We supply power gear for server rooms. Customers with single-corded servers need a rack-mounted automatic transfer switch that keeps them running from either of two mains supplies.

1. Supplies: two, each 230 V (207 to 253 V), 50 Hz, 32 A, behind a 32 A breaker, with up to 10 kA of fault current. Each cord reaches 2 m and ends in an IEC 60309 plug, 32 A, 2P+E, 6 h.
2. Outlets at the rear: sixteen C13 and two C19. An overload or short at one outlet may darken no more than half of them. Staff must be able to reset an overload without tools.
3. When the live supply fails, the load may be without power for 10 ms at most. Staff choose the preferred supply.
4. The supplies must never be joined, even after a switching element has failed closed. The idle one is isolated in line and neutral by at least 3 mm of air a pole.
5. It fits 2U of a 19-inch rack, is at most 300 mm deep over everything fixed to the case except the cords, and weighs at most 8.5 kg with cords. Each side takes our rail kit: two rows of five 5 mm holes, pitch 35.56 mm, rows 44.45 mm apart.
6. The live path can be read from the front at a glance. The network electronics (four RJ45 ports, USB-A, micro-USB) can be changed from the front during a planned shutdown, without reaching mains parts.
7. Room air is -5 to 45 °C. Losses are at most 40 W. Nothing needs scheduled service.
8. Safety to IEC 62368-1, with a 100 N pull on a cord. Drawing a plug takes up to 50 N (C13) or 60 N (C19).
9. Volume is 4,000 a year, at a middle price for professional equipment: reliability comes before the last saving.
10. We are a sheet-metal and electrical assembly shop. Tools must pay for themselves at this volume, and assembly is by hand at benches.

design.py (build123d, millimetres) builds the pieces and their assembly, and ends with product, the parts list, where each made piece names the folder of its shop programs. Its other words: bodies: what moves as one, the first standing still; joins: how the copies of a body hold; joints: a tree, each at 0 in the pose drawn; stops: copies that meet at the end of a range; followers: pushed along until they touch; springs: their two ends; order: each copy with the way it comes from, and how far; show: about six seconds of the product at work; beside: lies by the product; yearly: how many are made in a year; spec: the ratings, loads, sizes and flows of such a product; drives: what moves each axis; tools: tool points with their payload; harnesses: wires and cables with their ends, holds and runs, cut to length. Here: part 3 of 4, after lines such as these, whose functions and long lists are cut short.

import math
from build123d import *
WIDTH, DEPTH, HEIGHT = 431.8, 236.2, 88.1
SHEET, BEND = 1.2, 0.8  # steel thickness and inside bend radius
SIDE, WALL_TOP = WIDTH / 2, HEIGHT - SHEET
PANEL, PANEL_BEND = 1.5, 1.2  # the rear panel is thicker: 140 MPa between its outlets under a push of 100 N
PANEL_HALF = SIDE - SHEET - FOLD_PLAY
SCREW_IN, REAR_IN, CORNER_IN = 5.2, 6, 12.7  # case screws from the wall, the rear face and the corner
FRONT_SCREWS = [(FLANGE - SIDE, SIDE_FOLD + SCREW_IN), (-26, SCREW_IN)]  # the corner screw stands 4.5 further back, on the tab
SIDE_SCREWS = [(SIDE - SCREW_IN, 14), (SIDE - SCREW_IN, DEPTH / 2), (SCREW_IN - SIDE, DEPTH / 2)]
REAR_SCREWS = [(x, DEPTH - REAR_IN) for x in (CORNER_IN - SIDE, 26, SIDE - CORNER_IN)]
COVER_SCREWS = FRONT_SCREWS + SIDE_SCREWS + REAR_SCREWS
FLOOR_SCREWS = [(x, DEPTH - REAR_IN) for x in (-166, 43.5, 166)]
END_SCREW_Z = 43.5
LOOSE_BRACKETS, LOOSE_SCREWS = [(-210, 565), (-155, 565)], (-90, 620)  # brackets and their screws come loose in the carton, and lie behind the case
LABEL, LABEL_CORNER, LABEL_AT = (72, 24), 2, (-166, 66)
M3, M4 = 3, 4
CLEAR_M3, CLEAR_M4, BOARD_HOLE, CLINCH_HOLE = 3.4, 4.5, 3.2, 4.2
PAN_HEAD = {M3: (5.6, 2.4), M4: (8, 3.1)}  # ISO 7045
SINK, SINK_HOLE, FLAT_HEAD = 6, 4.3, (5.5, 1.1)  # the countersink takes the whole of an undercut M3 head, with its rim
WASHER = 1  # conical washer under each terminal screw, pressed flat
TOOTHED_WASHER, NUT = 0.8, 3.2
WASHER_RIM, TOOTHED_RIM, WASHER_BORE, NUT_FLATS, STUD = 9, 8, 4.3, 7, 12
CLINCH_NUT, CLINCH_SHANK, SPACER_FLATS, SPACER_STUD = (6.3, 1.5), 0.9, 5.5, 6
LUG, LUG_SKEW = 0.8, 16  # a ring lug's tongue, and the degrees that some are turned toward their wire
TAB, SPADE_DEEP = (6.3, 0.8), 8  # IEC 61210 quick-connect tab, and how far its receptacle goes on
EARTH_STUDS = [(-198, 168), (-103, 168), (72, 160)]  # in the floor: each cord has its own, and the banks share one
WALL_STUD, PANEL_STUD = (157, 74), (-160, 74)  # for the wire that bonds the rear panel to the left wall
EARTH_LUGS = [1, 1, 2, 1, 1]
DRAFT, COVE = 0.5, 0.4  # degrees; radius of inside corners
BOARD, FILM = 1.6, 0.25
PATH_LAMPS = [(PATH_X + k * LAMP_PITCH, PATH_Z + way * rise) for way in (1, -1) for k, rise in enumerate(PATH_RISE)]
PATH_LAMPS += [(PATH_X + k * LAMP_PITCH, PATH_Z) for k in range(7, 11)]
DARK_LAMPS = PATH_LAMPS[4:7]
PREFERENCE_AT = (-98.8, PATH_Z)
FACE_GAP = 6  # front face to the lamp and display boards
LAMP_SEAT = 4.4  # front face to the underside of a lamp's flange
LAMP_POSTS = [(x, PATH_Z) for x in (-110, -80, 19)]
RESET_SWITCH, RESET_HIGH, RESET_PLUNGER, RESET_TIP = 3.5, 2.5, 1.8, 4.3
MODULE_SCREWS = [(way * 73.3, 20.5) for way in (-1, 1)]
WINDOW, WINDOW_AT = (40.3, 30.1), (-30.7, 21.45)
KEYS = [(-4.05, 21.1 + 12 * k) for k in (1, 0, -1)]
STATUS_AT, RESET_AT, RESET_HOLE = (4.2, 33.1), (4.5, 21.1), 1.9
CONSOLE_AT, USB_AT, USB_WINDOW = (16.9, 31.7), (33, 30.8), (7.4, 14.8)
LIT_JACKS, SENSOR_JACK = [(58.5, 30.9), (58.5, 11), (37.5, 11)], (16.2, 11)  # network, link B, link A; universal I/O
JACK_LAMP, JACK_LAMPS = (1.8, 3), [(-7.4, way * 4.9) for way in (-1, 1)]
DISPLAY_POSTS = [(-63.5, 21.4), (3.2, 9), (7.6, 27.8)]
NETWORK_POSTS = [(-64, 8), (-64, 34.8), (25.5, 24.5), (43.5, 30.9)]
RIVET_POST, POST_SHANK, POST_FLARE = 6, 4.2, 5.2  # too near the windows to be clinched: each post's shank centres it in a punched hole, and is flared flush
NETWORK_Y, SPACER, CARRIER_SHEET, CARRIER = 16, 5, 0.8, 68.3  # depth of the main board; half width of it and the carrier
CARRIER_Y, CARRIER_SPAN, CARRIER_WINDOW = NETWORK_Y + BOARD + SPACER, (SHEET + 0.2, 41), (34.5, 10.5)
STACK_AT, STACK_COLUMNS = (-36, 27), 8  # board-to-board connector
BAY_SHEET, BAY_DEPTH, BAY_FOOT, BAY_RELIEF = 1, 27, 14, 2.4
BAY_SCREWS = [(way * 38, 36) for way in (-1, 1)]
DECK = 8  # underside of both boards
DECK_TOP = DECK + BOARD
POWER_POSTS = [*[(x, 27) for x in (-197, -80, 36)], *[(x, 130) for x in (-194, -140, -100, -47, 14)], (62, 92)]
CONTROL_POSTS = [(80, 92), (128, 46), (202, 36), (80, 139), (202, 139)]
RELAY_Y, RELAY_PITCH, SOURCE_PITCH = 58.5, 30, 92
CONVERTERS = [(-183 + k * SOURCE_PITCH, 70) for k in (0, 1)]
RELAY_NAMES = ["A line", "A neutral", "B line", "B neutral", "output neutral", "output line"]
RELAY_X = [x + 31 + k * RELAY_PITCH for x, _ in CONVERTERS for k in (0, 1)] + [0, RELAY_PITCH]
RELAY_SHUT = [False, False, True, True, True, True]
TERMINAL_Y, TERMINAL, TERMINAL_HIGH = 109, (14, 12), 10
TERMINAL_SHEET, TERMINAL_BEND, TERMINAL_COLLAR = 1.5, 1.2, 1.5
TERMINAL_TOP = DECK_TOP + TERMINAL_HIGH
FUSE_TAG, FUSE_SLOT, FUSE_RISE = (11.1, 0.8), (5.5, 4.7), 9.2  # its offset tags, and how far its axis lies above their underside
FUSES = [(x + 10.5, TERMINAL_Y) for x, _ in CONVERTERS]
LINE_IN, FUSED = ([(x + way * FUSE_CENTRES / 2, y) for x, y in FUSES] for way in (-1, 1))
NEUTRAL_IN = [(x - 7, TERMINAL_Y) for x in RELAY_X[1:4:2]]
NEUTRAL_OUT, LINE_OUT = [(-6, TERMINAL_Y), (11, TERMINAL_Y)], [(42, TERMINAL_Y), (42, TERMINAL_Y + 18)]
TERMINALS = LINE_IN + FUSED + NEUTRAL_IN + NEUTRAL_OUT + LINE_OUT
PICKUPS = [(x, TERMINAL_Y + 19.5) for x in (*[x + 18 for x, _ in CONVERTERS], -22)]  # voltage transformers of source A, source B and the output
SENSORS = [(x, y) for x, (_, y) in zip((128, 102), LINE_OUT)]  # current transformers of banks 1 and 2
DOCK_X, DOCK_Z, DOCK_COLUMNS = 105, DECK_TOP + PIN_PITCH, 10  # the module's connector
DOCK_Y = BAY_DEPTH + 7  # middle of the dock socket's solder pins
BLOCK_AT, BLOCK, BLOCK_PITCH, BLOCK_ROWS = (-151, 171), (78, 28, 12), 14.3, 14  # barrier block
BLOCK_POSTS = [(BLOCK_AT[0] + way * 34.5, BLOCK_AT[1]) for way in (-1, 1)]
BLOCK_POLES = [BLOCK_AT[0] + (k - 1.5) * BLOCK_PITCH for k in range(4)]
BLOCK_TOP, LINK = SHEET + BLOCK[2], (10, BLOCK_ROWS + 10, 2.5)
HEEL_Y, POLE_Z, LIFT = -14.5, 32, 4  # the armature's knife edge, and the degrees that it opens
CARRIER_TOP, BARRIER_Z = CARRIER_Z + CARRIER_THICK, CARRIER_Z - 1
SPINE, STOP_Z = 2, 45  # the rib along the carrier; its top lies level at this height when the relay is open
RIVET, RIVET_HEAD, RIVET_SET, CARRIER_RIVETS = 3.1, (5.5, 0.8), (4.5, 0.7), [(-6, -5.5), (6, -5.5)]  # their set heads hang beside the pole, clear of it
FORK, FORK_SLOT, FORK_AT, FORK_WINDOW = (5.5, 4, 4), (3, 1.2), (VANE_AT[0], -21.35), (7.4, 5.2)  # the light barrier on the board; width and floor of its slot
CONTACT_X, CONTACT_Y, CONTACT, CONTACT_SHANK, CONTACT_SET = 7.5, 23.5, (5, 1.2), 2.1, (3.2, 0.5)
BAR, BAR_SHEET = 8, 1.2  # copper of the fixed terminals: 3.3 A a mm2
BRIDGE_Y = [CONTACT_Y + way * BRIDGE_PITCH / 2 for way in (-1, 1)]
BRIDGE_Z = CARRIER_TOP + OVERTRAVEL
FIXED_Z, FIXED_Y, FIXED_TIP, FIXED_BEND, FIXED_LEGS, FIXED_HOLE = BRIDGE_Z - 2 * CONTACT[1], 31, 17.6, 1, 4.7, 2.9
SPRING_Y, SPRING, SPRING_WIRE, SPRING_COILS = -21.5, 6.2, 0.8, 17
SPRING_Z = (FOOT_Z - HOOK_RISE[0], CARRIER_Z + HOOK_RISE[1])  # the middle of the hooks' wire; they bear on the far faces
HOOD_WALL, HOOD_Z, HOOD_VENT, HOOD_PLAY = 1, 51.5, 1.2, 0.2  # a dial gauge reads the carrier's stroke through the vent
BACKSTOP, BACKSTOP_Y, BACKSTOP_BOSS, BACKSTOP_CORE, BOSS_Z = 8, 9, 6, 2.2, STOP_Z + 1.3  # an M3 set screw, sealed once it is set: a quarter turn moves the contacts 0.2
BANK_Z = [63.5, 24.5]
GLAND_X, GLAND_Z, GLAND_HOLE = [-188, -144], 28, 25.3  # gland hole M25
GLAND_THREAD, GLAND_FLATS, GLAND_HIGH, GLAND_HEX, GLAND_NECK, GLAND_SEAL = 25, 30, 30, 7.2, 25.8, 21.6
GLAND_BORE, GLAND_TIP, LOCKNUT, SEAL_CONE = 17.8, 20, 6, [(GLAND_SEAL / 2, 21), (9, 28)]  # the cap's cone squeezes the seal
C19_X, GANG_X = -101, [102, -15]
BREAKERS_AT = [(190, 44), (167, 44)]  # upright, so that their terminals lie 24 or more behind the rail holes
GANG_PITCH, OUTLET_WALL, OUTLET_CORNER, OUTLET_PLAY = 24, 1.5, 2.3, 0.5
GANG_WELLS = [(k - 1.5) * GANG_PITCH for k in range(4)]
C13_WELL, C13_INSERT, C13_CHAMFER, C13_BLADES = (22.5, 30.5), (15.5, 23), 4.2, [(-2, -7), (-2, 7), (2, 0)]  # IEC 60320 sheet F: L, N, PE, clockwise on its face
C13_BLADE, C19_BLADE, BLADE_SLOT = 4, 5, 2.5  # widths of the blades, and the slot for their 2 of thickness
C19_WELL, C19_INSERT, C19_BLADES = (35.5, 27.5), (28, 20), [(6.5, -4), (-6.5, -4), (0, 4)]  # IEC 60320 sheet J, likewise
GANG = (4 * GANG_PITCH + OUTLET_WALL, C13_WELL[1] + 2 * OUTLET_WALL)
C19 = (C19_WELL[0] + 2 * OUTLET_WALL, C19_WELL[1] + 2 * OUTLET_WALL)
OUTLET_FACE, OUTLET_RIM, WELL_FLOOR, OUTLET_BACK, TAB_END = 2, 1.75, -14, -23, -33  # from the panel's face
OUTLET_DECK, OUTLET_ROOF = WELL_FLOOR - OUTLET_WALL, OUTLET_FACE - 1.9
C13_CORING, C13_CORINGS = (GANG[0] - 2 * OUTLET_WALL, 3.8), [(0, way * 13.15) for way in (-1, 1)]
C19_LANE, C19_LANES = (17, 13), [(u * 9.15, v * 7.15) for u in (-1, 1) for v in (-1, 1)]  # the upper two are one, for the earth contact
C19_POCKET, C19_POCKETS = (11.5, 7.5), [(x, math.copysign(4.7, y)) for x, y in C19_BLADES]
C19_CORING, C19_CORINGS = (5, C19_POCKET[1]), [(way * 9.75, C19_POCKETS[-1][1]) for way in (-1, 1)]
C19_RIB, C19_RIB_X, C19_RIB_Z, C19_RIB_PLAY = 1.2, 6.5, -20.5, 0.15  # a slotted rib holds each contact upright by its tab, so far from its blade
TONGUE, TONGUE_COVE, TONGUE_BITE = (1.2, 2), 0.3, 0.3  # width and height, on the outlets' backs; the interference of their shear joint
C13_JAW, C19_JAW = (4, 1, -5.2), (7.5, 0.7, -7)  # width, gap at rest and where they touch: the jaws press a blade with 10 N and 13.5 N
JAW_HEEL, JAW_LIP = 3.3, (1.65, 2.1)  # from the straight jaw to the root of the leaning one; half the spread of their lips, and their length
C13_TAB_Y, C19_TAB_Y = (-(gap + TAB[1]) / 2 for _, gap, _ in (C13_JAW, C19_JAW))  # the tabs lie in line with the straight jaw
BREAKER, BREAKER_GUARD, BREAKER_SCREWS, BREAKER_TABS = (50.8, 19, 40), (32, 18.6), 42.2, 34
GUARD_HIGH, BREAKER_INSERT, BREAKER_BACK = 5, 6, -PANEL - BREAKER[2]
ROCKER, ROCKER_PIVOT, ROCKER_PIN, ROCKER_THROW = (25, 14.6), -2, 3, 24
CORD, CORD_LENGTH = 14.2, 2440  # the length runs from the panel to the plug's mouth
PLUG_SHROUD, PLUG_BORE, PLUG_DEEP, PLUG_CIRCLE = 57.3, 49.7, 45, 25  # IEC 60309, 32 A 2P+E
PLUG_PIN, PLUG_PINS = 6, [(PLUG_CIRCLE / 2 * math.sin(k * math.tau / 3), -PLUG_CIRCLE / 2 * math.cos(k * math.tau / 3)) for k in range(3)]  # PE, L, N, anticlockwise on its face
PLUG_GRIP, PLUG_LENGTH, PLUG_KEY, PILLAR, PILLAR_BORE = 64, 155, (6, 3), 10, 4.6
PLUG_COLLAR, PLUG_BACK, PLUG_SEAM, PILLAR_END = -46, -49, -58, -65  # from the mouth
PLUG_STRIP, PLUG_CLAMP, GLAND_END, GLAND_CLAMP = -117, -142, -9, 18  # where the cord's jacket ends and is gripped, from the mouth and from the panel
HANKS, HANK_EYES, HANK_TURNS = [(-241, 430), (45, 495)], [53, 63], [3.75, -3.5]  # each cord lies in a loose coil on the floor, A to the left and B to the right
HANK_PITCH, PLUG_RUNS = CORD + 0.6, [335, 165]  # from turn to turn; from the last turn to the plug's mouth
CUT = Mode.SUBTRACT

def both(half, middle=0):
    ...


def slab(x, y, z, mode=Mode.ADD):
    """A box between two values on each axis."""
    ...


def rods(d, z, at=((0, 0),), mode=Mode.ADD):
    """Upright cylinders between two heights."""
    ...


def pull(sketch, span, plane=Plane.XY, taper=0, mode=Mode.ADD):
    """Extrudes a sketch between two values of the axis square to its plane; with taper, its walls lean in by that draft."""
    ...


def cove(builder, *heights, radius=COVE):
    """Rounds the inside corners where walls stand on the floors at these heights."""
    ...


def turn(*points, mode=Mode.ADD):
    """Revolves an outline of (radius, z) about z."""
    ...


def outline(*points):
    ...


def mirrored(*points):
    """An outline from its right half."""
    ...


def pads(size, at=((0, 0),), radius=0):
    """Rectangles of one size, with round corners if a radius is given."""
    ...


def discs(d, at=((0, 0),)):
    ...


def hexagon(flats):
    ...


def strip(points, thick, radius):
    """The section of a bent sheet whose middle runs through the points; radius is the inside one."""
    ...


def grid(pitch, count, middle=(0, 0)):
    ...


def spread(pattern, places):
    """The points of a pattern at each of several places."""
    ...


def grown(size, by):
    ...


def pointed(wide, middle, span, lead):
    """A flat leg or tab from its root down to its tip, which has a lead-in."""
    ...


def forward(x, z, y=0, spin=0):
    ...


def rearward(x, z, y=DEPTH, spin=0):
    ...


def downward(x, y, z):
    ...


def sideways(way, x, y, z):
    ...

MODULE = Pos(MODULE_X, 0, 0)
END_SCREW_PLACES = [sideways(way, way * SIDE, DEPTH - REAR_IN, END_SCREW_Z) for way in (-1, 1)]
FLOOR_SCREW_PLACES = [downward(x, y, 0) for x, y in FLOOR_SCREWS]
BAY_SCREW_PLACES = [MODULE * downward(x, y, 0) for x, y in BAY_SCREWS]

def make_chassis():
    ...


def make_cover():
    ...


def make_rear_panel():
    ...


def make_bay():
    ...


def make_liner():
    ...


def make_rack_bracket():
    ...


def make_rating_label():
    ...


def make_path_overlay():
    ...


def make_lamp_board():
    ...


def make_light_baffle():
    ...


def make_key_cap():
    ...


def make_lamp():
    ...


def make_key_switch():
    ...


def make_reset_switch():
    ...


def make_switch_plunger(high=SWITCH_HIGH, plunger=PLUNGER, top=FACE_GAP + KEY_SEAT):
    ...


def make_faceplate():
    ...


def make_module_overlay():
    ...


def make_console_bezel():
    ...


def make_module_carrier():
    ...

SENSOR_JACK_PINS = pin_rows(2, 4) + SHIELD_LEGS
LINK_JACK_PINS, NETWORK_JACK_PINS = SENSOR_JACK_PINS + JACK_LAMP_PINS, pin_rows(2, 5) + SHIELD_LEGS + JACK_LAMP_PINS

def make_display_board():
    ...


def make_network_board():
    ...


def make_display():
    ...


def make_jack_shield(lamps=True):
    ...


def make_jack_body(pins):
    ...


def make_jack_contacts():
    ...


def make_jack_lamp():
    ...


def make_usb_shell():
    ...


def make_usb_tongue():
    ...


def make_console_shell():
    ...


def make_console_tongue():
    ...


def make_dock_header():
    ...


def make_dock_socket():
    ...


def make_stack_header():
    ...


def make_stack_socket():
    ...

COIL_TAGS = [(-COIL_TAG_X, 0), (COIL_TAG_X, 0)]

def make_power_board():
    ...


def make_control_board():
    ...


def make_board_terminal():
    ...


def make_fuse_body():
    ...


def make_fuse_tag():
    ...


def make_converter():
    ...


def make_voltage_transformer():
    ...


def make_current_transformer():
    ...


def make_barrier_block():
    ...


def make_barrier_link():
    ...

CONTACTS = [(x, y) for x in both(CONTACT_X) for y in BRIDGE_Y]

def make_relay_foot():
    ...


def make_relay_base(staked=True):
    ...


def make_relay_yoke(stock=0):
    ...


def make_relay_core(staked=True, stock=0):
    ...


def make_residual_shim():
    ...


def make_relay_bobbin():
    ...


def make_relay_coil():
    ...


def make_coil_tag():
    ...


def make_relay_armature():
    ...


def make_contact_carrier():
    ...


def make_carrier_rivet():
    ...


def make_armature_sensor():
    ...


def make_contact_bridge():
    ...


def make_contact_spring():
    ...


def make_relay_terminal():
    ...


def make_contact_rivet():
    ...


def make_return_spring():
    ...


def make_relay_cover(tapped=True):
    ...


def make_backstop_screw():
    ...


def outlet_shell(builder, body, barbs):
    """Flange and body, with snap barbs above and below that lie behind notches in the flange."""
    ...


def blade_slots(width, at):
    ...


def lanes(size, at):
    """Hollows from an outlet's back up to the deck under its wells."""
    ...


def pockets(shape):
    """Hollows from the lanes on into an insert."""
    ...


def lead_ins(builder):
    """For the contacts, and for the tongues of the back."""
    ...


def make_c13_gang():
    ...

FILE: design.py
def make_c19_body():
    with BuildPart() as body:
        outlet_shell(body, C19, [0])
        pull(pads(C19_WELL, radius=1), (OUTLET_FACE, WELL_FLOOR), taper=DRAFT, mode=CUT)
        pull(pads(C19_INSERT, radius=3), (WELL_FLOOR, OUTLET_FACE), taper=DRAFT)
        lanes(C19_LANE, C19_LANES[::2])
        lanes((C19_LANE[0] + 2 * C19_LANES[-1][0], C19_LANE[1]), [(0, C19_LANES[-1][1])])
        lead_ins(body)
        cove(body, WELL_FLOOR, OUTLET_DECK)
        pockets(pads(C19_POCKET, C19_POCKETS) + pads(C19_CORING, C19_CORINGS))
        cove(body, OUTLET_ROOF)
        blade_slots(C19_BLADE, C19_BLADES)
        for (x, side), (_, y), way in zip(C19_BLADES, C19_TABS, C19_WAYS):
            rib, lane, half = x + way * C19_RIB_X, math.copysign(C19_LANES[-1][1], side), TAB[1] / 2 + C19_RIB_PLAY
            pull(pads((C19_RIB, C19_LANE[1] + COVE), [(rib, lane)]), (OUTLET_DECK, C19_RIB_Z), taper=DRAFT)
            slot = mirrored((half - 0.04, OUTLET_DECK), (half, C19_RIB_Z + 1), (half + 0.6, C19_RIB_Z))
            pull(Pos(y, 0) * slot, both(C19_RIB, rib), Plane.YZ, mode=CUT)
    return body.part


def jaw_section(jaw):
    (_, gap, z), (lip, long), root = jaw, JAW_LIP, OUTLET_BACK + TAB[1] / 2
    y = (gap + TAB[1]) / 2
    return [(-lip, z + long), (-y, z), (-y, root), (JAW_HEEL - y, root), (y, z), (lip, z + long)]


def outlet_contact(jaw, jaws, tabs, tab_y):
    """A channel of hard strip, with a pair of jaws for each blade and tabs at its ends."""
    wide, thick = jaw[0], TAB[1]
    with BuildPart() as contact:
        pull(strip(jaw_section(jaw), thick, BEND), (jaws[0] - wide / 2, jaws[-1] + wide / 2), Plane.YZ)
        for a, b in zip(jaws, jaws[1:]):
            slab((a + wide / 2, b - wide / 2), both(4), (OUTLET_DECK, 0), CUT)
        for x in tabs:
            slab((0, x), both(thick / 2, tab_y), (OUTLET_BACK + 1.5 * thick + BEND, OUTLET_DECK))
            pull(pointed(TAB[0], x, (OUTLET_DECK, TAB_END), 1), both(thick / 2, tab_y), Plane.XZ)
            chamfer(contact.edges().filter_by(Axis.Y).sort_by_distance((x + math.copysign(TAB[0] / 2, x), tab_y, OUTLET_DECK))[0], COVE)
    return contact.part


C13_TAB, C19_TAB = (wide / 2 + TAB[1] + TAB[0] / 2 for wide, _, _ in (C13_JAW, C19_JAW))  # a tab's middle from the last jaw's
RAIL_TABS = both(GANG_WELLS[-1] + C13_TAB)
C19_WAYS = [1, -1, -1]  # the side on which the tabs of L, N and PE lie
C19_TABS = [(x + way * C19_TAB, y + way * C19_TAB_Y) for (x, y), way in zip(C19_BLADES, C19_WAYS)]


def make_outlet_rail():
    return outlet_contact(C13_JAW, GANG_WELLS, RAIL_TABS, C13_TAB_Y)


def make_c19_contact():
    return outlet_contact(C19_JAW, [0], [C19_TAB], C19_TAB_Y)

def outlet_back(body, tabs, hollow, hollows, welded):
    """A tongue along the outer wall of each hollow makes a shear joint: it is moulded to bite into that wall, and melts its way in under the horn."""
    z = (OUTLET_BACK - OUTLET_WALL, OUTLET_BACK)
    tongues = [(x, y + math.copysign((hollow[1] - TONGUE[0]) / 2 + (0 if welded else TONGUE_BITE), y)) for x, y in hollows]
    with BuildPart() as back:
        pull(pads(grown(body, -0.4), radius=OUTLET_CORNER - 0.2), z)
        pull(pads((hollow[0] - 4 * COVE, TONGUE[0]), tongues, COVE), (OUTLET_BACK, OUTLET_BACK + TONGUE[1]), taper=DRAFT)
        chamfer(back.edges().group_by(Axis.Z)[-1], TONGUE_BITE / 2)
        cove(back, OUTLET_BACK, radius=TONGUE_COVE)
        pull(pads(grown(TAB, 0.2), tabs, TONGUE_COVE), z, mode=CUT)
    return back.part


def make_c13_back(welded=True):
    return outlet_back(GANG, spread([(x, C13_TAB_Y) for x in RAIL_TABS], C13_BLADES), C13_CORING, C13_CORINGS, welded)


def make_c19_back(welded=True):
    return outlet_back(C19, C19_TABS, C19_LANE, C19_LANES, welded)


# ================================================================ breakers, glands and plugs
def make_breaker_case():
    with BuildPart() as case:
        pull(pads(BREAKER, radius=1), (BREAKER_BACK, -PANEL))
        pull(pads(BREAKER_GUARD, radius=1), (-PANEL, GUARD_HIGH))
        pull(pads((ROCKER[0] + 3.4, ROCKER[1] + 0.4)), (-9, GUARD_HIGH), mode=CUT)
        pull(discs(ROCKER_PIN + 0.1, [(0, ROCKER_PIVOT)]), both(ROCKER[1] / 2 + 1.4), Plane.XZ, mode=CUT)
        rods(M3, (-PANEL - BREAKER_INSERT, -PANEL), grid((BREAKER_SCREWS, 0), (2, 1)), CUT)
    return case.part


def make_breaker_rocker():
    half = ROCKER[0] / 2
    with BuildPart() as rocker:
        pull(outline((-half, -1), (0, -4), (half, -1), (half, 6), (0, 4), (-half, 6)), both(ROCKER[1] / 2), Plane.XZ)
        pull(discs(ROCKER_PIN), both(ROCKER[1] / 2 + 1.3), Plane.XZ)
    return rocker.part


def make_breaker_tab():
    with BuildPart() as tab:
        pull(pads(TAB), (-9, 0))
        chamfer(tab.edges().filter_by(Axis.Y).group_by(Axis.Z)[0], 1)
    return tab.part


def make_gland_body():
    r = GLAND_THREAD / 2
    with BuildPart() as body:
        pull(hexagon(GLAND_FLATS), (0, GLAND_HEX))
        turn((0, GLAND_END), (r - 0.7, GLAND_END), (r, GLAND_END + 0.7), (r, 1), (GLAND_NECK / 2, 1), (GLAND_NECK / 2, GLAND_TIP), (0, GLAND_TIP))
        rods(GLAND_BORE, (GLAND_END, GLAND_HEX), mode=CUT)
        rods(GLAND_SEAL, (GLAND_HEX, GLAND_TIP), mode=CUT)
    return body.part


def make_gland_seal():
    with BuildPart() as seal:  # squeezed onto the cord
        turn((CORD / 2, GLAND_HEX), (GLAND_SEAL / 2, GLAND_HEX), *SEAL_CONE, (CORD / 2, SEAL_CONE[1][1]))
    return seal.part


def make_gland_cap():
    low, r = GLAND_HEX + 1, GLAND_FLATS / 2 - 0.5
    with BuildPart() as cap:  # it goes on with the gland's body, and is tightened once the cord is in
        rods(2 * r, (low, GLAND_HIGH))
        fillet(cap.edges().sort_by(Axis.Z)[-1], 5)
        pull(hexagon(GLAND_FLATS), (low, 19))
        turn((0, low), (GLAND_NECK / 2, low), (GLAND_NECK / 2, GLAND_TIP + 0.5), *SEAL_CONE, (SEAL_CONE[1][0], GLAND_HIGH), (0, GLAND_HIGH), mode=CUT)
    return cap.part


def make_gland_locknut():
    with BuildPart() as nut:
        pull(hexagon(GLAND_FLATS + 2), (-PANEL - LOCKNUT, -PANEL))
        rods(GLAND_THREAD, (-PANEL - LOCKNUT, -PANEL), mode=CUT)
    return nut.part


def make_plug_shroud():
    r = PLUG_SHROUD / 2
    with BuildPart() as shroud:
        rods(PLUG_SHROUD, (PLUG_COLLAR, 0))
        chamfer(shroud.edges().sort_by(Axis.Z)[-1], 0.8)
        slab(both(PLUG_KEY[0] / 2), (-r - PLUG_KEY[1], 1 - r), (PLUG_COLLAR, 0))  # key, beside the earth pin
        rods(PLUG_GRIP, (PLUG_SEAM, PLUG_COLLAR))
        rods(PLUG_BORE, (-PLUG_DEEP, 0), mode=CUT)
        rods(PLUG_GRIP - 6, (PLUG_SEAM, PLUG_BACK), mode=CUT)
        for d, at in ((PLUG_PIN, PLUG_PINS[1:]), (PLUG_PIN + 2, PLUG_PINS[:1])):
            rods(d, (PLUG_BACK, 0), at, CUT)
    return shroud.part


def make_plug_grip():
    top, r, end = PLUG_SEAM, PLUG_GRIP / 2, -PLUG_LENGTH
    with BuildPart() as grip:
        turn((r, top), (r, top - 32), (r - 3, top - 48), (18, end + 24), (15, end + 24), (15, end + 4), (11, end), (CORD / 2, end),
             (CORD / 2, end + 26), (16, end + 26), (r - 5.5, top - 47), (r - 2.8, top - 32), (r - 2.8, top))
        pull(hexagon(33), (end + 9, end + 22))  # cord grip nut
        with PolarLocations(r + 2.2, 12, 15):  # finger flutes
            rods(7, (top - 40, top - 6), mode=CUT)
    return grip.part


def make_plug_pin(d):
    with BuildPart() as pin:
        rods(d, (PLUG_BACK, -1))
        fillet(pin.edges().sort_by(Axis.Z)[-1], d / 3)
        rods(PILLAR, (PILLAR_END, PLUG_BACK))  # pillar terminal
        rods(PILLAR_BORE, (PILLAR_END, PLUG_BACK - 4), mode=CUT)
    return pin.part


# ================================================================ fasteners
def cross_recess(span, top, depth):
    wing = outline((-span / 2, top), (-span / 8, top - depth), (span / 8, top - depth), (span / 2, top))
    for plane in (Plane.XZ, Plane.YZ):
        pull(wing, both(span / 9), plane, mode=CUT)


def make_countersunk_screw(length=6):
    r, head, high = M3 / 2, FLAT_HEAD[0] / 2, FLAT_HEAD[1]
    with BuildPart() as screw:
        turn((0, -length), (r - 0.3, -length), (r, 0.3 - length), (r, -high), (SINK / 2 - high, -high), (head, head - SINK / 2), (head, 0), (0, 0))
        cross_recess(3.2, 0, 1.8)
    return screw.part


def make_pan_screw(d, length):
    head, high = PAN_HEAD[d]
    with BuildPart() as screw:
        rods(head, (0, high))
        fillet(screw.edges().sort_by(Axis.Z)[-1], 0.55 * high)
        rods(d, (-length, 0))
        chamfer(screw.edges().sort_by(Axis.Z)[0], 0.12 * d)
        cross_recess(d, high, 0.7 * high)
    return screw.part


def make_clinch_nut():
    with BuildPart() as nut:
        rods(CLINCH_NUT[0], (0, CLINCH_NUT[1]))
        rods(CLINCH_HOLE, (-CLINCH_SHANK, 0))
        rods(M3, (-CLINCH_SHANK, CLINCH_NUT[1]), mode=CUT)
    return nut.part


def make_ring(outside, bore, high):
    with BuildPart() as ring:
        rods(outside, (0, high))
        rods(bore, (0, high), mode=CUT)
    return ring.part


def make_rivet_standoff(top):
    shank, flare = POST_SHANK / 2, POST_FLARE / 2
    with BuildPart() as post:  # as set
        turn((M3 / 2, 0), (flare, 0), (shank, flare - shank), (shank, SHEET), (RIVET_POST / 2, SHEET), (RIVET_POST / 2, top), (M3 / 2, top))
    return post.part


def make_spacer():
    with BuildPart() as spacer:
        pull(hexagon(SPACER_FLATS), (0, SPACER))
        rods(M3, (-SPACER_STUD, 0))
        rods(M3, (1, SPACER), mode=CUT)
    return spacer.part


def make_earth_stud():
    with BuildPart() as stud:
        rods(M4, (0, STUD))
        chamfer(stud.edges().sort_by(Axis.Z)[-1], 0.45)
    return stud.part


def make_earth_nut():
    with BuildPart() as nut:
        pull(hexagon(NUT_FLATS), (0, NUT))
        rods(M4, (0, NUT), mode=CUT)
    return nut.part


def make_toothed_washer():
    with BuildPart() as washer:
        add(make_ring(TOOTHED_RIM, WASHER_BORE, TOOTHED_WASHER))
        with PolarLocations(TOOTHED_RIM / 2, 10):
            Box(1.8, 0.7, 2, mode=CUT)
    return washer.part


# ================================================================ where the copies go
RELAYS = [Pos(x, RELAY_Y, DECK_TOP) for x in RELAY_X]
OPEN = Pos(0, HEEL_Y, POLE_Z) * Rot(LIFT, 0, 0) * Pos(0, -HEEL_Y, -POLE_Z)
ARMATURES = [place if shut else place * OPEN for place, shut in zip(RELAYS, RELAY_SHUT)]
BRIDGES = [place * Pos(0, y, BRIDGE_Z if shut else CARRIER_TOP) for place, shut in zip(ARMATURES, RELAY_SHUT) for y in BRIDGE_Y]
GANGS = [rearward(x, z) for z in BANK_Z for x in GANG_X]
C19S = [rearward(C19_X, z) for z in BANK_Z]
BREAKERS = [rearward(*at, spin=-90) for at in BREAKERS_AT]
GLANDS = [rearward(x, GLAND_Z) for x in GLAND_X]
PLUG_PLACES = [Pos(*at) * Rot(0, 0, 360 * turns) * rearward(math.copysign(eye, turns) + HANK_PITCH * turns, PLUG_GRIP / 2, run)
               for at, eye, turns, run in zip(HANKS, HANK_EYES, HANK_TURNS, PLUG_RUNS)]
JACKS = [MODULE * forward(*at, NETWORK_Y) for at in LIT_JACKS] + [MODULE * forward(*SENSOR_JACK, NETWORK_Y, 180)]
KEY_PLACES = [forward(*PREFERENCE_AT)] + [MODULE * forward(*at) for at in KEYS]
FUSE_PLACES = [Pos(x, y, TERMINAL_TOP + FUSE_RISE) for x, y in FUSES]
STUDS = [Pos(*at) for at in EARTH_STUDS] + [sideways(1, -SIDE, *WALL_STUD), forward(*PANEL_STUD, DEPTH)]
STUD_FEET = [place * Pos(0, 0, SHEET) for place in STUDS[:-1]] + [STUDS[-1] * Pos(0, 0, PANEL)]
EARTH_SEAT = TOOTHED_WASHER + NUT  # the lugs lie between two nuts, each on a toothed washer
EARTH_LOCKS = STUD_FEET + [place * Pos(0, 0, EARTH_SEAT + lugs * LUG) for place, lugs in zip(STUD_FEET, EARTH_LUGS)]

FASTENERS = {
    "Countersunk screw": {
        "cover": [Pos(x, y, HEIGHT) for x, y in COVER_SCREWS],
        "left end": END_SCREW_PLACES[:1],
        "right end": END_SCREW_PLACES[1:],
        "floor": FLOOR_SCREW_PLACES,
        "bay": BAY_SCREW_PLACES,
        "module": [MODULE * forward(*at, spin=30) for at in MODULE_SCREWS],
    },
    "Clinch nut": {
        "chassis": [downward(x, y, WALL_TOP - SHEET) for x, y in FRONT_SCREWS + SIDE_SCREWS],
        "rear top": [downward(x, y, WALL_TOP - PANEL) for x, y in REAR_SCREWS],
        "floor": [Pos(x, y, SHEET + PANEL) for x, y in FLOOR_SCREWS],
        "left end": [sideways(1, PANEL - PANEL_HALF, DEPTH - REAR_IN, END_SCREW_Z)],
        "right end": [sideways(-1, PANEL_HALF - PANEL, DEPTH - REAR_IN, END_SCREW_Z)],
        "bay": [MODULE * Pos(x, y, SHEET + BAY_SHEET) for x, y in BAY_SCREWS],
        "module": [MODULE * rearward(*at, SHEET + BAY_SHEET) for at in MODULE_SCREWS],
    },
    "Floor standoff": {"floor": [Pos(x, y, 0) for x, y in POWER_POSTS + CONTROL_POSTS + BLOCK_POSTS]},
    "Short standoff": {"lamps": [rearward(*at, 0) for at in LAMP_POSTS]},
    "Display standoff": {"display": [MODULE * rearward(*at, 0) for at in DISPLAY_POSTS]},
    "Long standoff": {"network": [MODULE * rearward(*at, 0) for at in NETWORK_POSTS]},
    "Pan screw": {
        "lamps": [rearward(*at, FACE_GAP + BOARD) for at in LAMP_POSTS],
        "power": [Pos(x, y, DECK_TOP) for x, y in POWER_POSTS],
        "control": [Pos(x, y, DECK_TOP) for x, y in CONTROL_POSTS],
        "block": [Pos(x, y, DECK_TOP) for x, y in BLOCK_POSTS],
        "breakers": [place * Pos(x, 0, 0) for place in BREAKERS for x in both(BREAKER_SCREWS / 2)],
    },
    "Terminal screw": {
        "fuses": [Pos(x, y, TERMINAL_TOP + FUSE_TAG[1]) for x, y in FUSED],
        "inputs": [Pos(x, y, TERMINAL_TOP + FUSE_TAG[1] + LUG) for x, y in LINE_IN],
        "board": [Pos(x, y, TERMINAL_TOP + LUG) for x, y in NEUTRAL_IN + NEUTRAL_OUT + LINE_OUT],
        "block": [Pos(x, y, BLOCK_TOP + LUG) for x in BLOCK_POLES for y in both(BLOCK_ROWS / 2, BLOCK_AT[1])],
    },
}


def places(piece):
    return [place for use in FASTENERS[piece].values() for place in use]


def each(piece, at):
    return [place * piece for place in at]


if __name__ == "__main__":
    assembly = Compound(children=[
        Pos(0, 0, 0) * make_chassis(),  # Chassis-1
        Pos(0, 0, WALL_TOP) * make_cover(),  # Cover-1
        Pos(0, DEPTH, 0) * make_rear_panel(),  # Rear panel-1
        MODULE * make_bay(),  # Bay-1
        Pos(0, 0, SHEET) * make_liner(),  # Liner-1
        rearward(*LABEL_AT) * make_rating_label(),  # Rating label-1
        *each(make_rack_bracket(), [Plane((x, y, 0), x_dir=(0, 0, 1), z_dir=(0, 1, 0)).location for x, y in LOOSE_BRACKETS]),  # Rack bracket
        *each(make_pan_screw(M4, 6), [downward(x, y, PAN_HEAD[M4][1]) for x, y in grid((12, 12), (2, 4), LOOSE_SCREWS)]),  # Bracket screw
        *each(make_earth_stud(), STUDS),  # Earth stud
        *each(make_toothed_washer(), EARTH_LOCKS),  # Toothed washer
        *each(make_earth_nut(), [place * Pos(0, 0, TOOTHED_WASHER) for place in EARTH_LOCKS]),  # Earth nut

        forward(0, 0) * make_path_overlay(),  # Path overlay-1
        forward(0, 0, FACE_GAP + BOARD) * make_lamp_board(),  # Lamp board-1
        forward(0, 0, FACE_GAP) * make_light_baffle(),  # Light baffle-1
        *each(make_lamp(), [forward(*at, LAMP_SEAT) for at in PATH_LAMPS if at not in DARK_LAMPS]),  # Path LED
        *each(make_lamp(), [forward(*at, LAMP_SEAT) for at in DARK_LAMPS]),  # Unlit path LED
        *each(make_key_cap(), KEY_PLACES),  # Key cap
        *each(make_key_switch(), [place * Pos(0, 0, -FACE_GAP) * Rot(0, 0, 90) for place in KEY_PLACES]),  # Key switch
        *each(make_switch_plunger(), [place * Pos(0, 0, -FACE_GAP) for place in KEY_PLACES]),  # Key plunger

        MODULE * forward(0, 0) * make_faceplate(),  # Faceplate-1
        MODULE * forward(0, 0) * make_module_overlay(),  # Module overlay-1
        MODULE * forward(0, 0) * make_module_carrier(),  # Module carrier-1
        MODULE * forward(0, 0, FACE_GAP + BOARD) * make_display_board(),  # Display board-1
        MODULE * forward(0, 0, NETWORK_Y + BOARD) * make_network_board(),  # Network board-1
        MODULE * forward(*WINDOW_AT, FACE_GAP) * make_display(),  # Display-1
        MODULE * forward(*STATUS_AT, LAMP_SEAT) * make_lamp(),  # Status LED-1
        MODULE * forward(*RESET_AT, FACE_GAP) * make_reset_switch(),  # Reset switch-1
        MODULE * forward(*RESET_AT, FACE_GAP) * make_switch_plunger(RESET_HIGH, RESET_PLUNGER, RESET_TIP),  # Reset plunger-1
        JACKS[0] * make_jack_shield(),  # Network jack shield-1
        JACKS[0] * make_jack_body(NETWORK_JACK_PINS),  # Network jack body-1
        JACKS[0] * make_jack_contacts(),  # Network jack contacts-1
        *each(make_jack_lamp(), [JACKS[0] * Pos(*at) for at in JACK_LAMPS]),  # Network jack lens
        *each(make_jack_shield(), JACKS[1:3]),  # Link jack shield
        *each(make_jack_body(LINK_JACK_PINS), JACKS[1:3]),  # Link jack body
        *each(make_jack_contacts(), JACKS[1:3]),  # Link jack contacts
        *each(make_jack_lamp(), [place * Pos(*at) for place in JACKS[1:3] for at in JACK_LAMPS]),  # Link jack lens
        JACKS[3] * make_jack_shield(lamps=False),  # Sensor jack shield-1
        JACKS[3] * make_jack_body(SENSOR_JACK_PINS),  # Sensor jack body-1
        JACKS[3] * make_jack_contacts(),  # Sensor jack contacts-1
        MODULE * forward(*USB_AT, NETWORK_Y) * make_usb_shell(),  # USB shell-1
        MODULE * forward(*USB_AT, NETWORK_Y) * make_usb_tongue(),  # USB tongue-1
        MODULE * forward(*CONSOLE_AT, FACE_GAP) * make_console_shell(),  # Console shell-1
        MODULE * forward(*CONSOLE_AT, FACE_GAP) * make_console_tongue(),  # Console tongue-1
        MODULE * forward(0, 0, FACE_GAP) * make_console_bezel(),  # Console bezel-1
        MODULE * rearward(*STACK_AT, FACE_GAP + BOARD) * make_stack_header(),  # Stack header-1
        MODULE * forward(*STACK_AT, NETWORK_Y) * make_stack_socket(),  # Stack socket-1
        rearward(DOCK_X, DOCK_Z, NETWORK_Y + BOARD) * make_dock_header(),  # Dock header-1
        *each(make_spacer(), [MODULE * rearward(*at, NETWORK_Y + BOARD) for at in NETWORK_POSTS]),  # Spacer
        *each(make_pan_screw(M3, 4), [MODULE * rearward(*at, CARRIER_Y + CARRIER_SHEET) for at in NETWORK_POSTS]),  # Carrier screw
        *each(make_pan_screw(M3, 5), [MODULE * rearward(*at, FACE_GAP + BOARD) for at in DISPLAY_POSTS]),  # Display screw

        Pos(0, 0, DECK) * make_control_board(),  # Control board-1
        Pos(DOCK_X, DOCK_Y, DECK_TOP) * make_dock_socket(),  # Dock socket-1
        *each(make_current_transformer(), [Pos(x, y, DECK_TOP) for x, y in SENSORS]),  # Current transformer

        Pos(0, 0, DECK) * make_power_board(),  # Power board-1
        *each(make_board_terminal(), [Pos(x, y, DECK_TOP) for x, y in TERMINALS]),  # Board terminal
        *each(make_converter(), [Pos(x, y, DECK_TOP) for x, y in CONVERTERS]),  # Converter
        *each(make_voltage_transformer(), [Pos(x, y, DECK_TOP) for x, y in PICKUPS]),  # Voltage transformer
        *each(make_armature_sensor(), [place * Pos(*FORK_AT) for place in RELAYS[:4]]),  # Armature sensor
        *each(make_fuse_body(), FUSE_PLACES),  # Fuse body
        *each(make_fuse_tag(), [place * Rot(0, 0, spin) for place in FUSE_PLACES for spin in (0, 180)]),  # Fuse tag
        Pos(*BLOCK_AT, SHEET) * make_barrier_block(),  # Barrier block-1
        *each(make_barrier_link(), [Pos(x, BLOCK_AT[1], BLOCK_TOP) for x in BLOCK_POLES]),  # Barrier link

        *each(make_relay_base(), RELAYS),  # Relay base
        *each(make_relay_foot(), RELAYS),  # Relay foot
        *each(make_relay_yoke(), RELAYS),  # Relay yoke
        *each(make_relay_core(), RELAYS),  # Relay core
        *each(make_residual_shim(), RELAYS),  # Residual shim
        *each(make_relay_bobbin(), RELAYS),  # Relay bobbin
        *each(make_relay_coil(), RELAYS),  # Relay coil
        *each(make_coil_tag(), [place * Pos(*at) * Rot(0, 0, -90) for place in RELAYS for at in COIL_TAGS]),  # Coil tag
        *each(make_relay_terminal(), [place * Pos(x, 0, 0) for place in RELAYS for x in both(CONTACT_X)]),  # Relay terminal
        *each(make_contact_rivet(), [place * Pos(*at, FIXED_Z) for place in RELAYS for at in CONTACTS]),  # Fixed contact
        *each(make_relay_armature(), ARMATURES),  # Relay armature
        *each(make_contact_carrier(), ARMATURES),  # Contact carrier
        *each(make_carrier_rivet(), [place * Pos(*at, CARRIER_TOP) for place in ARMATURES for at in CARRIER_RIVETS]),  # Carrier rivet
        *each(make_contact_bridge(), BRIDGES),  # Contact bridge
        *each(make_contact_rivet(), [place * downward(x, 0, 0) for place in BRIDGES for x in both(CONTACT_X)]),  # Moving contact
        *each(make_contact_spring(), [place * Pos(0, 0, BAR_SHEET) for place in BRIDGES]),  # Contact spring
        *each(make_return_spring(), [place * Pos(0, SPRING_Y, SPRING_Z[0]) * Rot(0, 0, 90) for place in RELAYS]),  # Return spring
        *each(make_relay_cover(), RELAYS),  # Relay cover
        *each(make_backstop_screw(), [place * Pos(0, BACKSTOP_Y, STOP_Z + BACKSTOP) for place in RELAYS]),  # Backstop screw

        *each(make_c13_gang(), GANGS),  # C13 gang
        *each(make_c13_back(), GANGS),  # C13 back
        *each(make_outlet_rail(), [place * Pos(*at) for place in GANGS for at in C13_BLADES]),  # Outlet rail
        *each(make_c19_body(), C19S),  # C19 body
        *each(make_c19_back(), C19S),  # C19 back
        *each(make_c19_contact(), [place * Pos(*at) * Rot(0, 0, 90 - 90 * way) for place in C19S for at, way in zip(C19_BLADES, C19_WAYS)]),  # C19 contact
        *each(make_breaker_case(), BREAKERS),  # Breaker case
        *each(make_breaker_rocker(), [place * Pos(0, 0, ROCKER_PIVOT) * Rot(0, -ROCKER_THROW / 2, 0) for place in BREAKERS]),  # Breaker rocker
        *each(make_breaker_tab(), [place * Pos(x, 0, BREAKER_BACK) for place in BREAKERS for x in both(BREAKER_TABS / 2)]),  # Breaker tab
        *each(make_gland_body(), GLANDS),  # Gland body
        *each(make_gland_seal(), GLANDS),  # Gland seal
        *each(make_gland_cap(), GLANDS),  # Gland cap
        *each(make_gland_locknut(), GLANDS),  # Gland locknut
        *each(make_plug_shroud(), PLUG_PLACES),  # Plug shroud
        *each(make_plug_grip(), PLUG_PLACES),  # Plug grip
        *each(make_plug_pin(PLUG_PIN), [place * Pos(*at) for place in PLUG_PLACES for at in PLUG_PINS[1:]]),  # Plug pin
        *each(make_plug_pin(PLUG_PIN + 2), [place * Pos(*PLUG_PINS[0]) for place in PLUG_PLACES]),  # Plug earth pin

        *each(make_countersunk_screw(), places("Countersunk screw")),  # Countersunk screw
        *each(make_clinch_nut(), places("Clinch nut")),  # Clinch nut
        *each(make_ring(CLINCH_HOLE, M3, DECK), places("Floor standoff")),  # Floor standoff
        *each(make_ring(CLINCH_HOLE, M3, FACE_GAP), places("Short standoff")),  # Short standoff
        *each(make_rivet_standoff(FACE_GAP), places("Display standoff")),  # Display standoff
        *each(make_rivet_standoff(NETWORK_Y), places("Long standoff")),  # Long standoff
        *each(make_pan_screw(M3, 6), places("Pan screw")),  # Pan screw
        *each(make_ring(WASHER_RIM, WASHER_BORE, WASHER), places("Terminal screw")),  # Terminal washer
        *each(make_pan_screw(M4, 8), [place * Pos(0, 0, WASHER) for place in places("Terminal screw")]),  # Terminal screw
    ])


# ================================================================ product
X, Y, Z = [1, 0, 0], [0, 1, 0], [0, 0, 1]
LEFT, FRONT, DOWN = [-1, 0, 0], [0, -1, 0], [0, 0, -1]
BLACK_COAT, OVERLAY_BLACK = "#323233 paint", "#2b2b2c plastic"


def copies(piece, count, first=1):
    return [f"{piece}-{first + k}" for k in range(count)]


def lot(piece, count, n):
    """The copies that belong to the nth unit, where each unit has count of them."""
    return copies(piece, count, count * (n - 1) + 1)


def used(piece, *uses):
    kinds = [use for use, at in FASTENERS[piece].items() for _ in at]
    return [f"{piece}-{k}" for k, use in enumerate(kinds, 1) if use in uses]


def made(material, finish, *names, **more):
    return {name: {"folder": name.lower().replace(" ", "_"), "material": material, "finish": finish, **more} for name in names}


def unit(title, *parts):
    """A bought unit; each part is (name, material, finish, grams, threads ...)."""
    return {name: {"bought": title, "material": material, "finish": finish, "grams": grams, **({"threads": threads} if threads else {})}
            for name, material, finish, grams, *threads in parts}


def thread(d, start, end, male=False):
    return {"male": male, "d": d, "pitch": {M3: 0.5, M4: 0.7, GLAND_THREAD: 1.5}[d], "from": list(start), "to": list(end)}


def joined(names, to, how):
    return [[name, to, how] for name in names]


def put(names, way=None, travel=20, **more):
    return {"put": [names] if isinstance(names, str) else names, **({"from": way, "travel": travel} if way else {}), **more}


def point(place, *local):
    return [round(v, 3) for v in (place * Pos(*local)).position]


PIECES = {
    **made("steel DC01", BLACK_COAT, "Chassis", "Cover", "Faceplate", "Bay", "Rack bracket"),
    **made("mild steel S235", BLACK_COAT, "Rear panel"),
    **made("galvanised steel DX51D", "zinc steel", "Module carrier"),
    **made("PC V0", "black plastic", "Liner"),
    **made("polyester film", OVERLAY_BLACK, "Path overlay", "Module overlay"),
    **made("polyester film", "light grey plastic", "Rating label"),
    **made("FR4", "green plastic", "Power board", "Control board", "Lamp board", "Network board"),

    **made("FR4", "black plastic", "Display board"),
    **made("PC-ABS V0", "black plastic", "Light baffle"),
    **made("PC-ABS V0", "#3a3a3b plastic", "Console bezel"),
    **made("PC-ABS V0", "#85858a plastic", "Key cap"),
    **made("brass C260", "tin", "Board terminal", threads=[thread(M4, (0, 0, TERMINAL_HIGH), (0, 0, TERMINAL_HIGH - TERMINAL_SHEET - TERMINAL_COLLAR))]),
    **made("PBT-GF30 V0", "black plastic", "Relay base", set=True),
    **made("PBT-GF30 V0", "white plastic", "Relay bobbin"),
    **made("PBT-GF30 V0", "black plastic", "Contact carrier"),
    **made("PC V0", "clear", "Relay cover", threads=[thread(M3, (0, BACKSTOP_Y, HOOD_Z + HOOD_WALL), (0, BACKSTOP_Y, BOSS_Z))]),
    **made("steel DC01", "nickel", "Relay yoke", "Relay armature", "Relay foot"),
    **made("cold-heading steel C10C", "nickel", "Relay core", set=True),
    **made("polyimide film", "#b9741c plastic", "Residual shim"),
    **made("copper winding", "copper", "Relay coil"),
    **made("copper ETP", "tin", "Relay terminal"),
    **made("copper ETP", "silver", "Contact bridge"),
    **made("stainless steel 304", "stainless steel", "Return spring", "Contact spring"),
    **made("brass C260", "tin", "Coil tag"),
    **made("brass C260", "tin", "Outlet rail", "C19 contact"),
    **made("PA6 V0", "black plastic", "C13 gang", "C19 body"),
    **made("PA6 V0", "black plastic", "C13 back", "C19 back", set=True),
    **unit("LED 3 mm green 20 mA", ("Path LED", "epoxy", "#9be564 plastic", 0.1), ("Unlit path LED", "epoxy", "#777b76 plastic", 0.1)),
    **unit("LED 3 mm green and red 20 mA, two leads", ("Status LED", "epoxy", "#9be564 plastic", 0.1)),
    **unit("tactile switch 6 x 6 x 7, surface mount, 1.6 N", ("Key switch", "PA6", "black plastic", 0.25), ("Key plunger", "acetal", "grey plastic", 0.06)),
    **unit("tactile switch 3.5 x 3.5 x 4.3, surface mount, 1.6 N", ("Reset switch", "PA6", "black plastic", 0.1), ("Reset plunger", "acetal", "black plastic", 0.01)),
    **unit("TFT display 2.0 inch 320 x 240 with backlight, 3.3 V 0.3 W", ("Display", "glass", "#f2f4f2 plastic", 12)),
    **unit("RJ45 jack, vertical, shielded, with gigabit magnetics and two lamps", ("Network jack shield", "brass", "#cfcdc8 paint", 2.4), ("Network jack body", "PBT", "black plastic", 4.5),
           ("Network jack contacts", "phosphor bronze", "gold", 0.3), ("Network jack lens", "PC", "#6c6e6a plastic", 0.01)),
    **unit("RJ45 jack, vertical, shielded, with two lamps", ("Link jack shield", "brass", "#cfcdc8 paint", 2.4), ("Link jack body", "PBT", "black plastic", 3.6),
           ("Link jack contacts", "phosphor bronze", "gold", 0.3), ("Link jack lens", "PC", "#6c6e6a plastic", 0.01)),
    **unit("RJ45 jack, vertical, shielded", ("Sensor jack shield", "brass", "#cfcdc8 paint", 2.4), ("Sensor jack body", "PBT", "black plastic", 3.5), ("Sensor jack contacts", "phosphor bronze", "gold", 0.3)),
    **unit("USB-A socket, vertical", ("USB shell", "steel", "nickel", 1.3), ("USB tongue", "PBT", "black plastic", 0.9)),
    **unit("micro-USB B socket, vertical", ("Console shell", "steel", "nickel", 0.25), ("Console tongue", "PBT", "black plastic", 0.1)),
    **unit("pin header 2 x 8, 2.54, surface mount", ("Stack header", "PA6", "black plastic", 1)),
    **unit("pin socket 2 x 8, 2.54, surface mount", ("Stack socket", "PA6", "black plastic", 1)),
    **unit("box header 2 x 10, 2.54, keyed", ("Dock header", "PBT", "black plastic", 2.5)),
    **unit("pin socket 2 x 10, 2.54, right-angle, keyed", ("Dock socket", "PBT", "black plastic", 3)),
    **unit("silver-tin oxide contact rivet 5 x 1.2, flat, shank 2 x 2.6, 30 A", ("Fixed contact", "copper", "silver", 0.29)),
    **unit("silver-tin oxide contact rivet 5 x 1.2, crowned, shank 2 x 2.6, 30 A", ("Moving contact", "copper", "silver", 0.28)),
    **unit("semi-tubular rivet DIN 7338 B 3 x 8, steel", ("Carrier rivet", "steel", "zinc steel", 0.55)),
    **unit("slotted light barrier TCPT1350X01, gap 3, aperture 0.3, to 125 C", ("Armature sensor", "epoxy", "black plastic", 0.1)),
    **unit("current transformer 1000:1, 30 A, for boards", ("Current transformer", "epoxy", "black plastic", 17)),
    **unit("potted voltage transformer 1000:1000, 2 mA, 4 kV, for boards", ("Voltage transformer", "epoxy", "blue plastic", 13)),
    **unit("potted AC/DC converter 230 V to 12 V, 20 W, for boards", ("Converter", "epoxy", "black plastic", 59)),
    **unit("fuse BS 88-2 A1, gM 32M50 (32 A, with the curve of gG 50), 415 V 80 kA, sand-filled, offset tags", ("Fuse body", "ceramic", "white plastic", 12), ("Fuse tag", "copper", "tin", 5)),
    **unit("barrier terminal block, 4 poles, 600 V 50 A", ("Barrier block", "PA6", "black plastic", 28),
           ("Barrier link", "brass", "nickel", 4.5, *[thread(M4, (0, y, 0), (0, y, -LINK[2])) for y in both(BLOCK_ROWS / 2)])),
    **unit("hydraulic-magnetic circuit breaker, 1 pole, 16 A 250 V, guarded rocker",
           ("Breaker case", "PBT", "black plastic", 60, *[thread(M3, (x, 0, -PANEL), (x, 0, -PANEL - BREAKER_INSERT)) for x in both(BREAKER_SCREWS / 2)]),
           ("Breaker rocker", "PA6", "white plastic", 3), ("Breaker tab", "brass", "tin", 0.4)),
    **unit("cable gland M25 x 1.5, cable 9 to 17 mm, nylon, black", ("Gland body", "PA6", "black plastic", 9.9, thread(GLAND_THREAD, (0, 0, 0), (0, 0, GLAND_END), True)),
           ("Gland seal", "rubber", "black rubber", 3.2), ("Gland cap", "PA6", "black plastic", 6.2),
           ("Gland locknut", "PA6", "black plastic", 2.8, thread(GLAND_THREAD, (0, 0, -PANEL), (0, 0, -PANEL - LOCKNUT)))),
    **unit("plug IEC 60309, 32 A 230 V, 2P+E, 6 h", ("Plug shroud", "PA6", "#1f5fbf plastic", 55), ("Plug grip", "PA6", "light grey plastic", 60),
           ("Plug pin", "brass", "nickel", 18), ("Plug earth pin", "brass", "nickel", 27)),
    **unit("countersunk screw M3x6, undercut head 5.5 x 1.1, black zinc, with locking patch", ("Countersunk screw", "steel", "blackened steel", 0.36, thread(M3, (0, 0, -FLAT_HEAD[1]), (0, 0, -6), True))),
    **unit("hexagon standoff M3 x 5, male-female", ("Spacer", "brass", "brass", 1.2, thread(M3, (0, 0, 0), (0, 0, -SPACER_STUD), True), thread(M3, (0, 0, SPACER), (0, 0, 1)))),
    **unit("toothed lock washer DIN 6798 A 4.3", ("Toothed washer", "steel", "zinc steel", 0.15)),
    **unit("conical washer DIN 6796 M4", ("Terminal washer", "steel", "zinc steel", 0.4)),
    **unit("rivet standoff M3, 6 x 4.8, shank 4.15 for sheet 1.2, zinc-plated steel", ("Display standoff", "steel", "zinc steel", 0.9, thread(M3, (0, 0, FACE_GAP), (0, 0, SHEET)))),
    **unit("rivet standoff M3, 6 x 14.8, shank 4.15 for sheet 1.2, zinc-plated steel", ("Long standoff", "steel", "zinc steel", 2.7, thread(M3, (0, 0, NETWORK_Y), (0, 0, SHEET)))),
    "Clinch nut": {"bought": "CLINCH M3"},
    "Floor standoff": {"bought": f"STANDOFF M3x{DECK}"},
    "Short standoff": {"bought": f"STANDOFF M3x{FACE_GAP}"},
    "Pan screw": {"bought": "ISO7045 M3x6"},  # the M3 pan screws are ordered with a locking patch
    "Carrier screw": {"bought": "ISO7045 M3x4"},
    "Display screw": {"bought": "ISO7045 M3x5"},
    "Bracket screw": {"bought": "ISO7045 M4x6"},
    "Terminal screw": {"bought": "ISO7045 M4x8"},
    "Backstop screw": {"bought": f"ISO4026 M3x{BACKSTOP}"},
    "Earth stud": {"bought": f"STUD M4x{STUD}"},
    "Earth nut": {"bought": "ISO4032 M4"},
}

PATH_LEDS = copies("Path LED", len(PATH_LAMPS) - len(DARK_LAMPS)) + copies("Unlit path LED", len(DARK_LAMPS))
KEY_NAMES = ["preference key", "home key", "down key", "enter key"]
SCREW_NAMES, COVER_SCREW_NAMES = ["left screw", "right screw"], [f"cover screw {n + 1}" for n in range(len(COVER_SCREWS))]
JACK_PARTS = [[f"{kind} jack {part}-{n}" for part in ("body", "shield", "contacts")] + lot(f"{kind} jack lens", 2, n) for kind, n in (("Network", 1), ("Link", 1), ("Link", 2))]
NETWORK_PARTS = JACK_PARTS + [[f"Sensor jack {part}-1" for part in ("body", "shield", "contacts")], ["USB tongue-1", "USB shell-1"], ["Stack socket-1"]]
DISPLAY_PARTS = [["Display-1"], ["Status LED-1"], ["Console tongue-1", "Console shell-1"]]
MODULE_POSTS = used("Display standoff", "display") + used("Long standoff", "network")
LOOSE = copies("Rack bracket", 2) + copies("Bracket screw", 8)
UNSCREWED, MODULE_OUT, COVER_OFF = 10 * 360, 40, 200

BODIES = {
    "frame": ["Chassis-1"],
    "module": ["Faceplate-1", "Module overlay-1", "Module carrier-1", "Console bezel-1", "Display board-1", "Network board-1", "Stack header-1", "Dock header-1", "Reset switch-1",
               *sum(NETWORK_PARTS + DISPLAY_PARTS, []), *copies("Key switch", 3, 2), *copies("Spacer", 4), *copies("Carrier screw", 4),
               *MODULE_POSTS, *copies("Display screw", 3)],
    "cover": ["Cover-1"],
    "reset": ["Reset plunger-1"],
    **{name: [f"Key plunger-{n}", f"Key cap-{n}"] for n, name in enumerate(KEY_NAMES, 1)},
    **{name: [screw] for name, screw in zip(COVER_SCREW_NAMES + SCREW_NAMES, used("Countersunk screw", "cover", "module"))},
    **{f"breaker {n}": [f"Breaker rocker-{n}"] for n in (1, 2)},
    **{name: [f"Relay armature-{n}", f"Contact carrier-{n}", *lot("Carrier rivet", 2, n)] for n, name in enumerate(RELAY_NAMES, 1)},
    **{f"bridge {k}": [f"Contact bridge-{k}", *lot("Moving contact", 2, k)] for k in range(1, len(BRIDGES) + 1)},
}
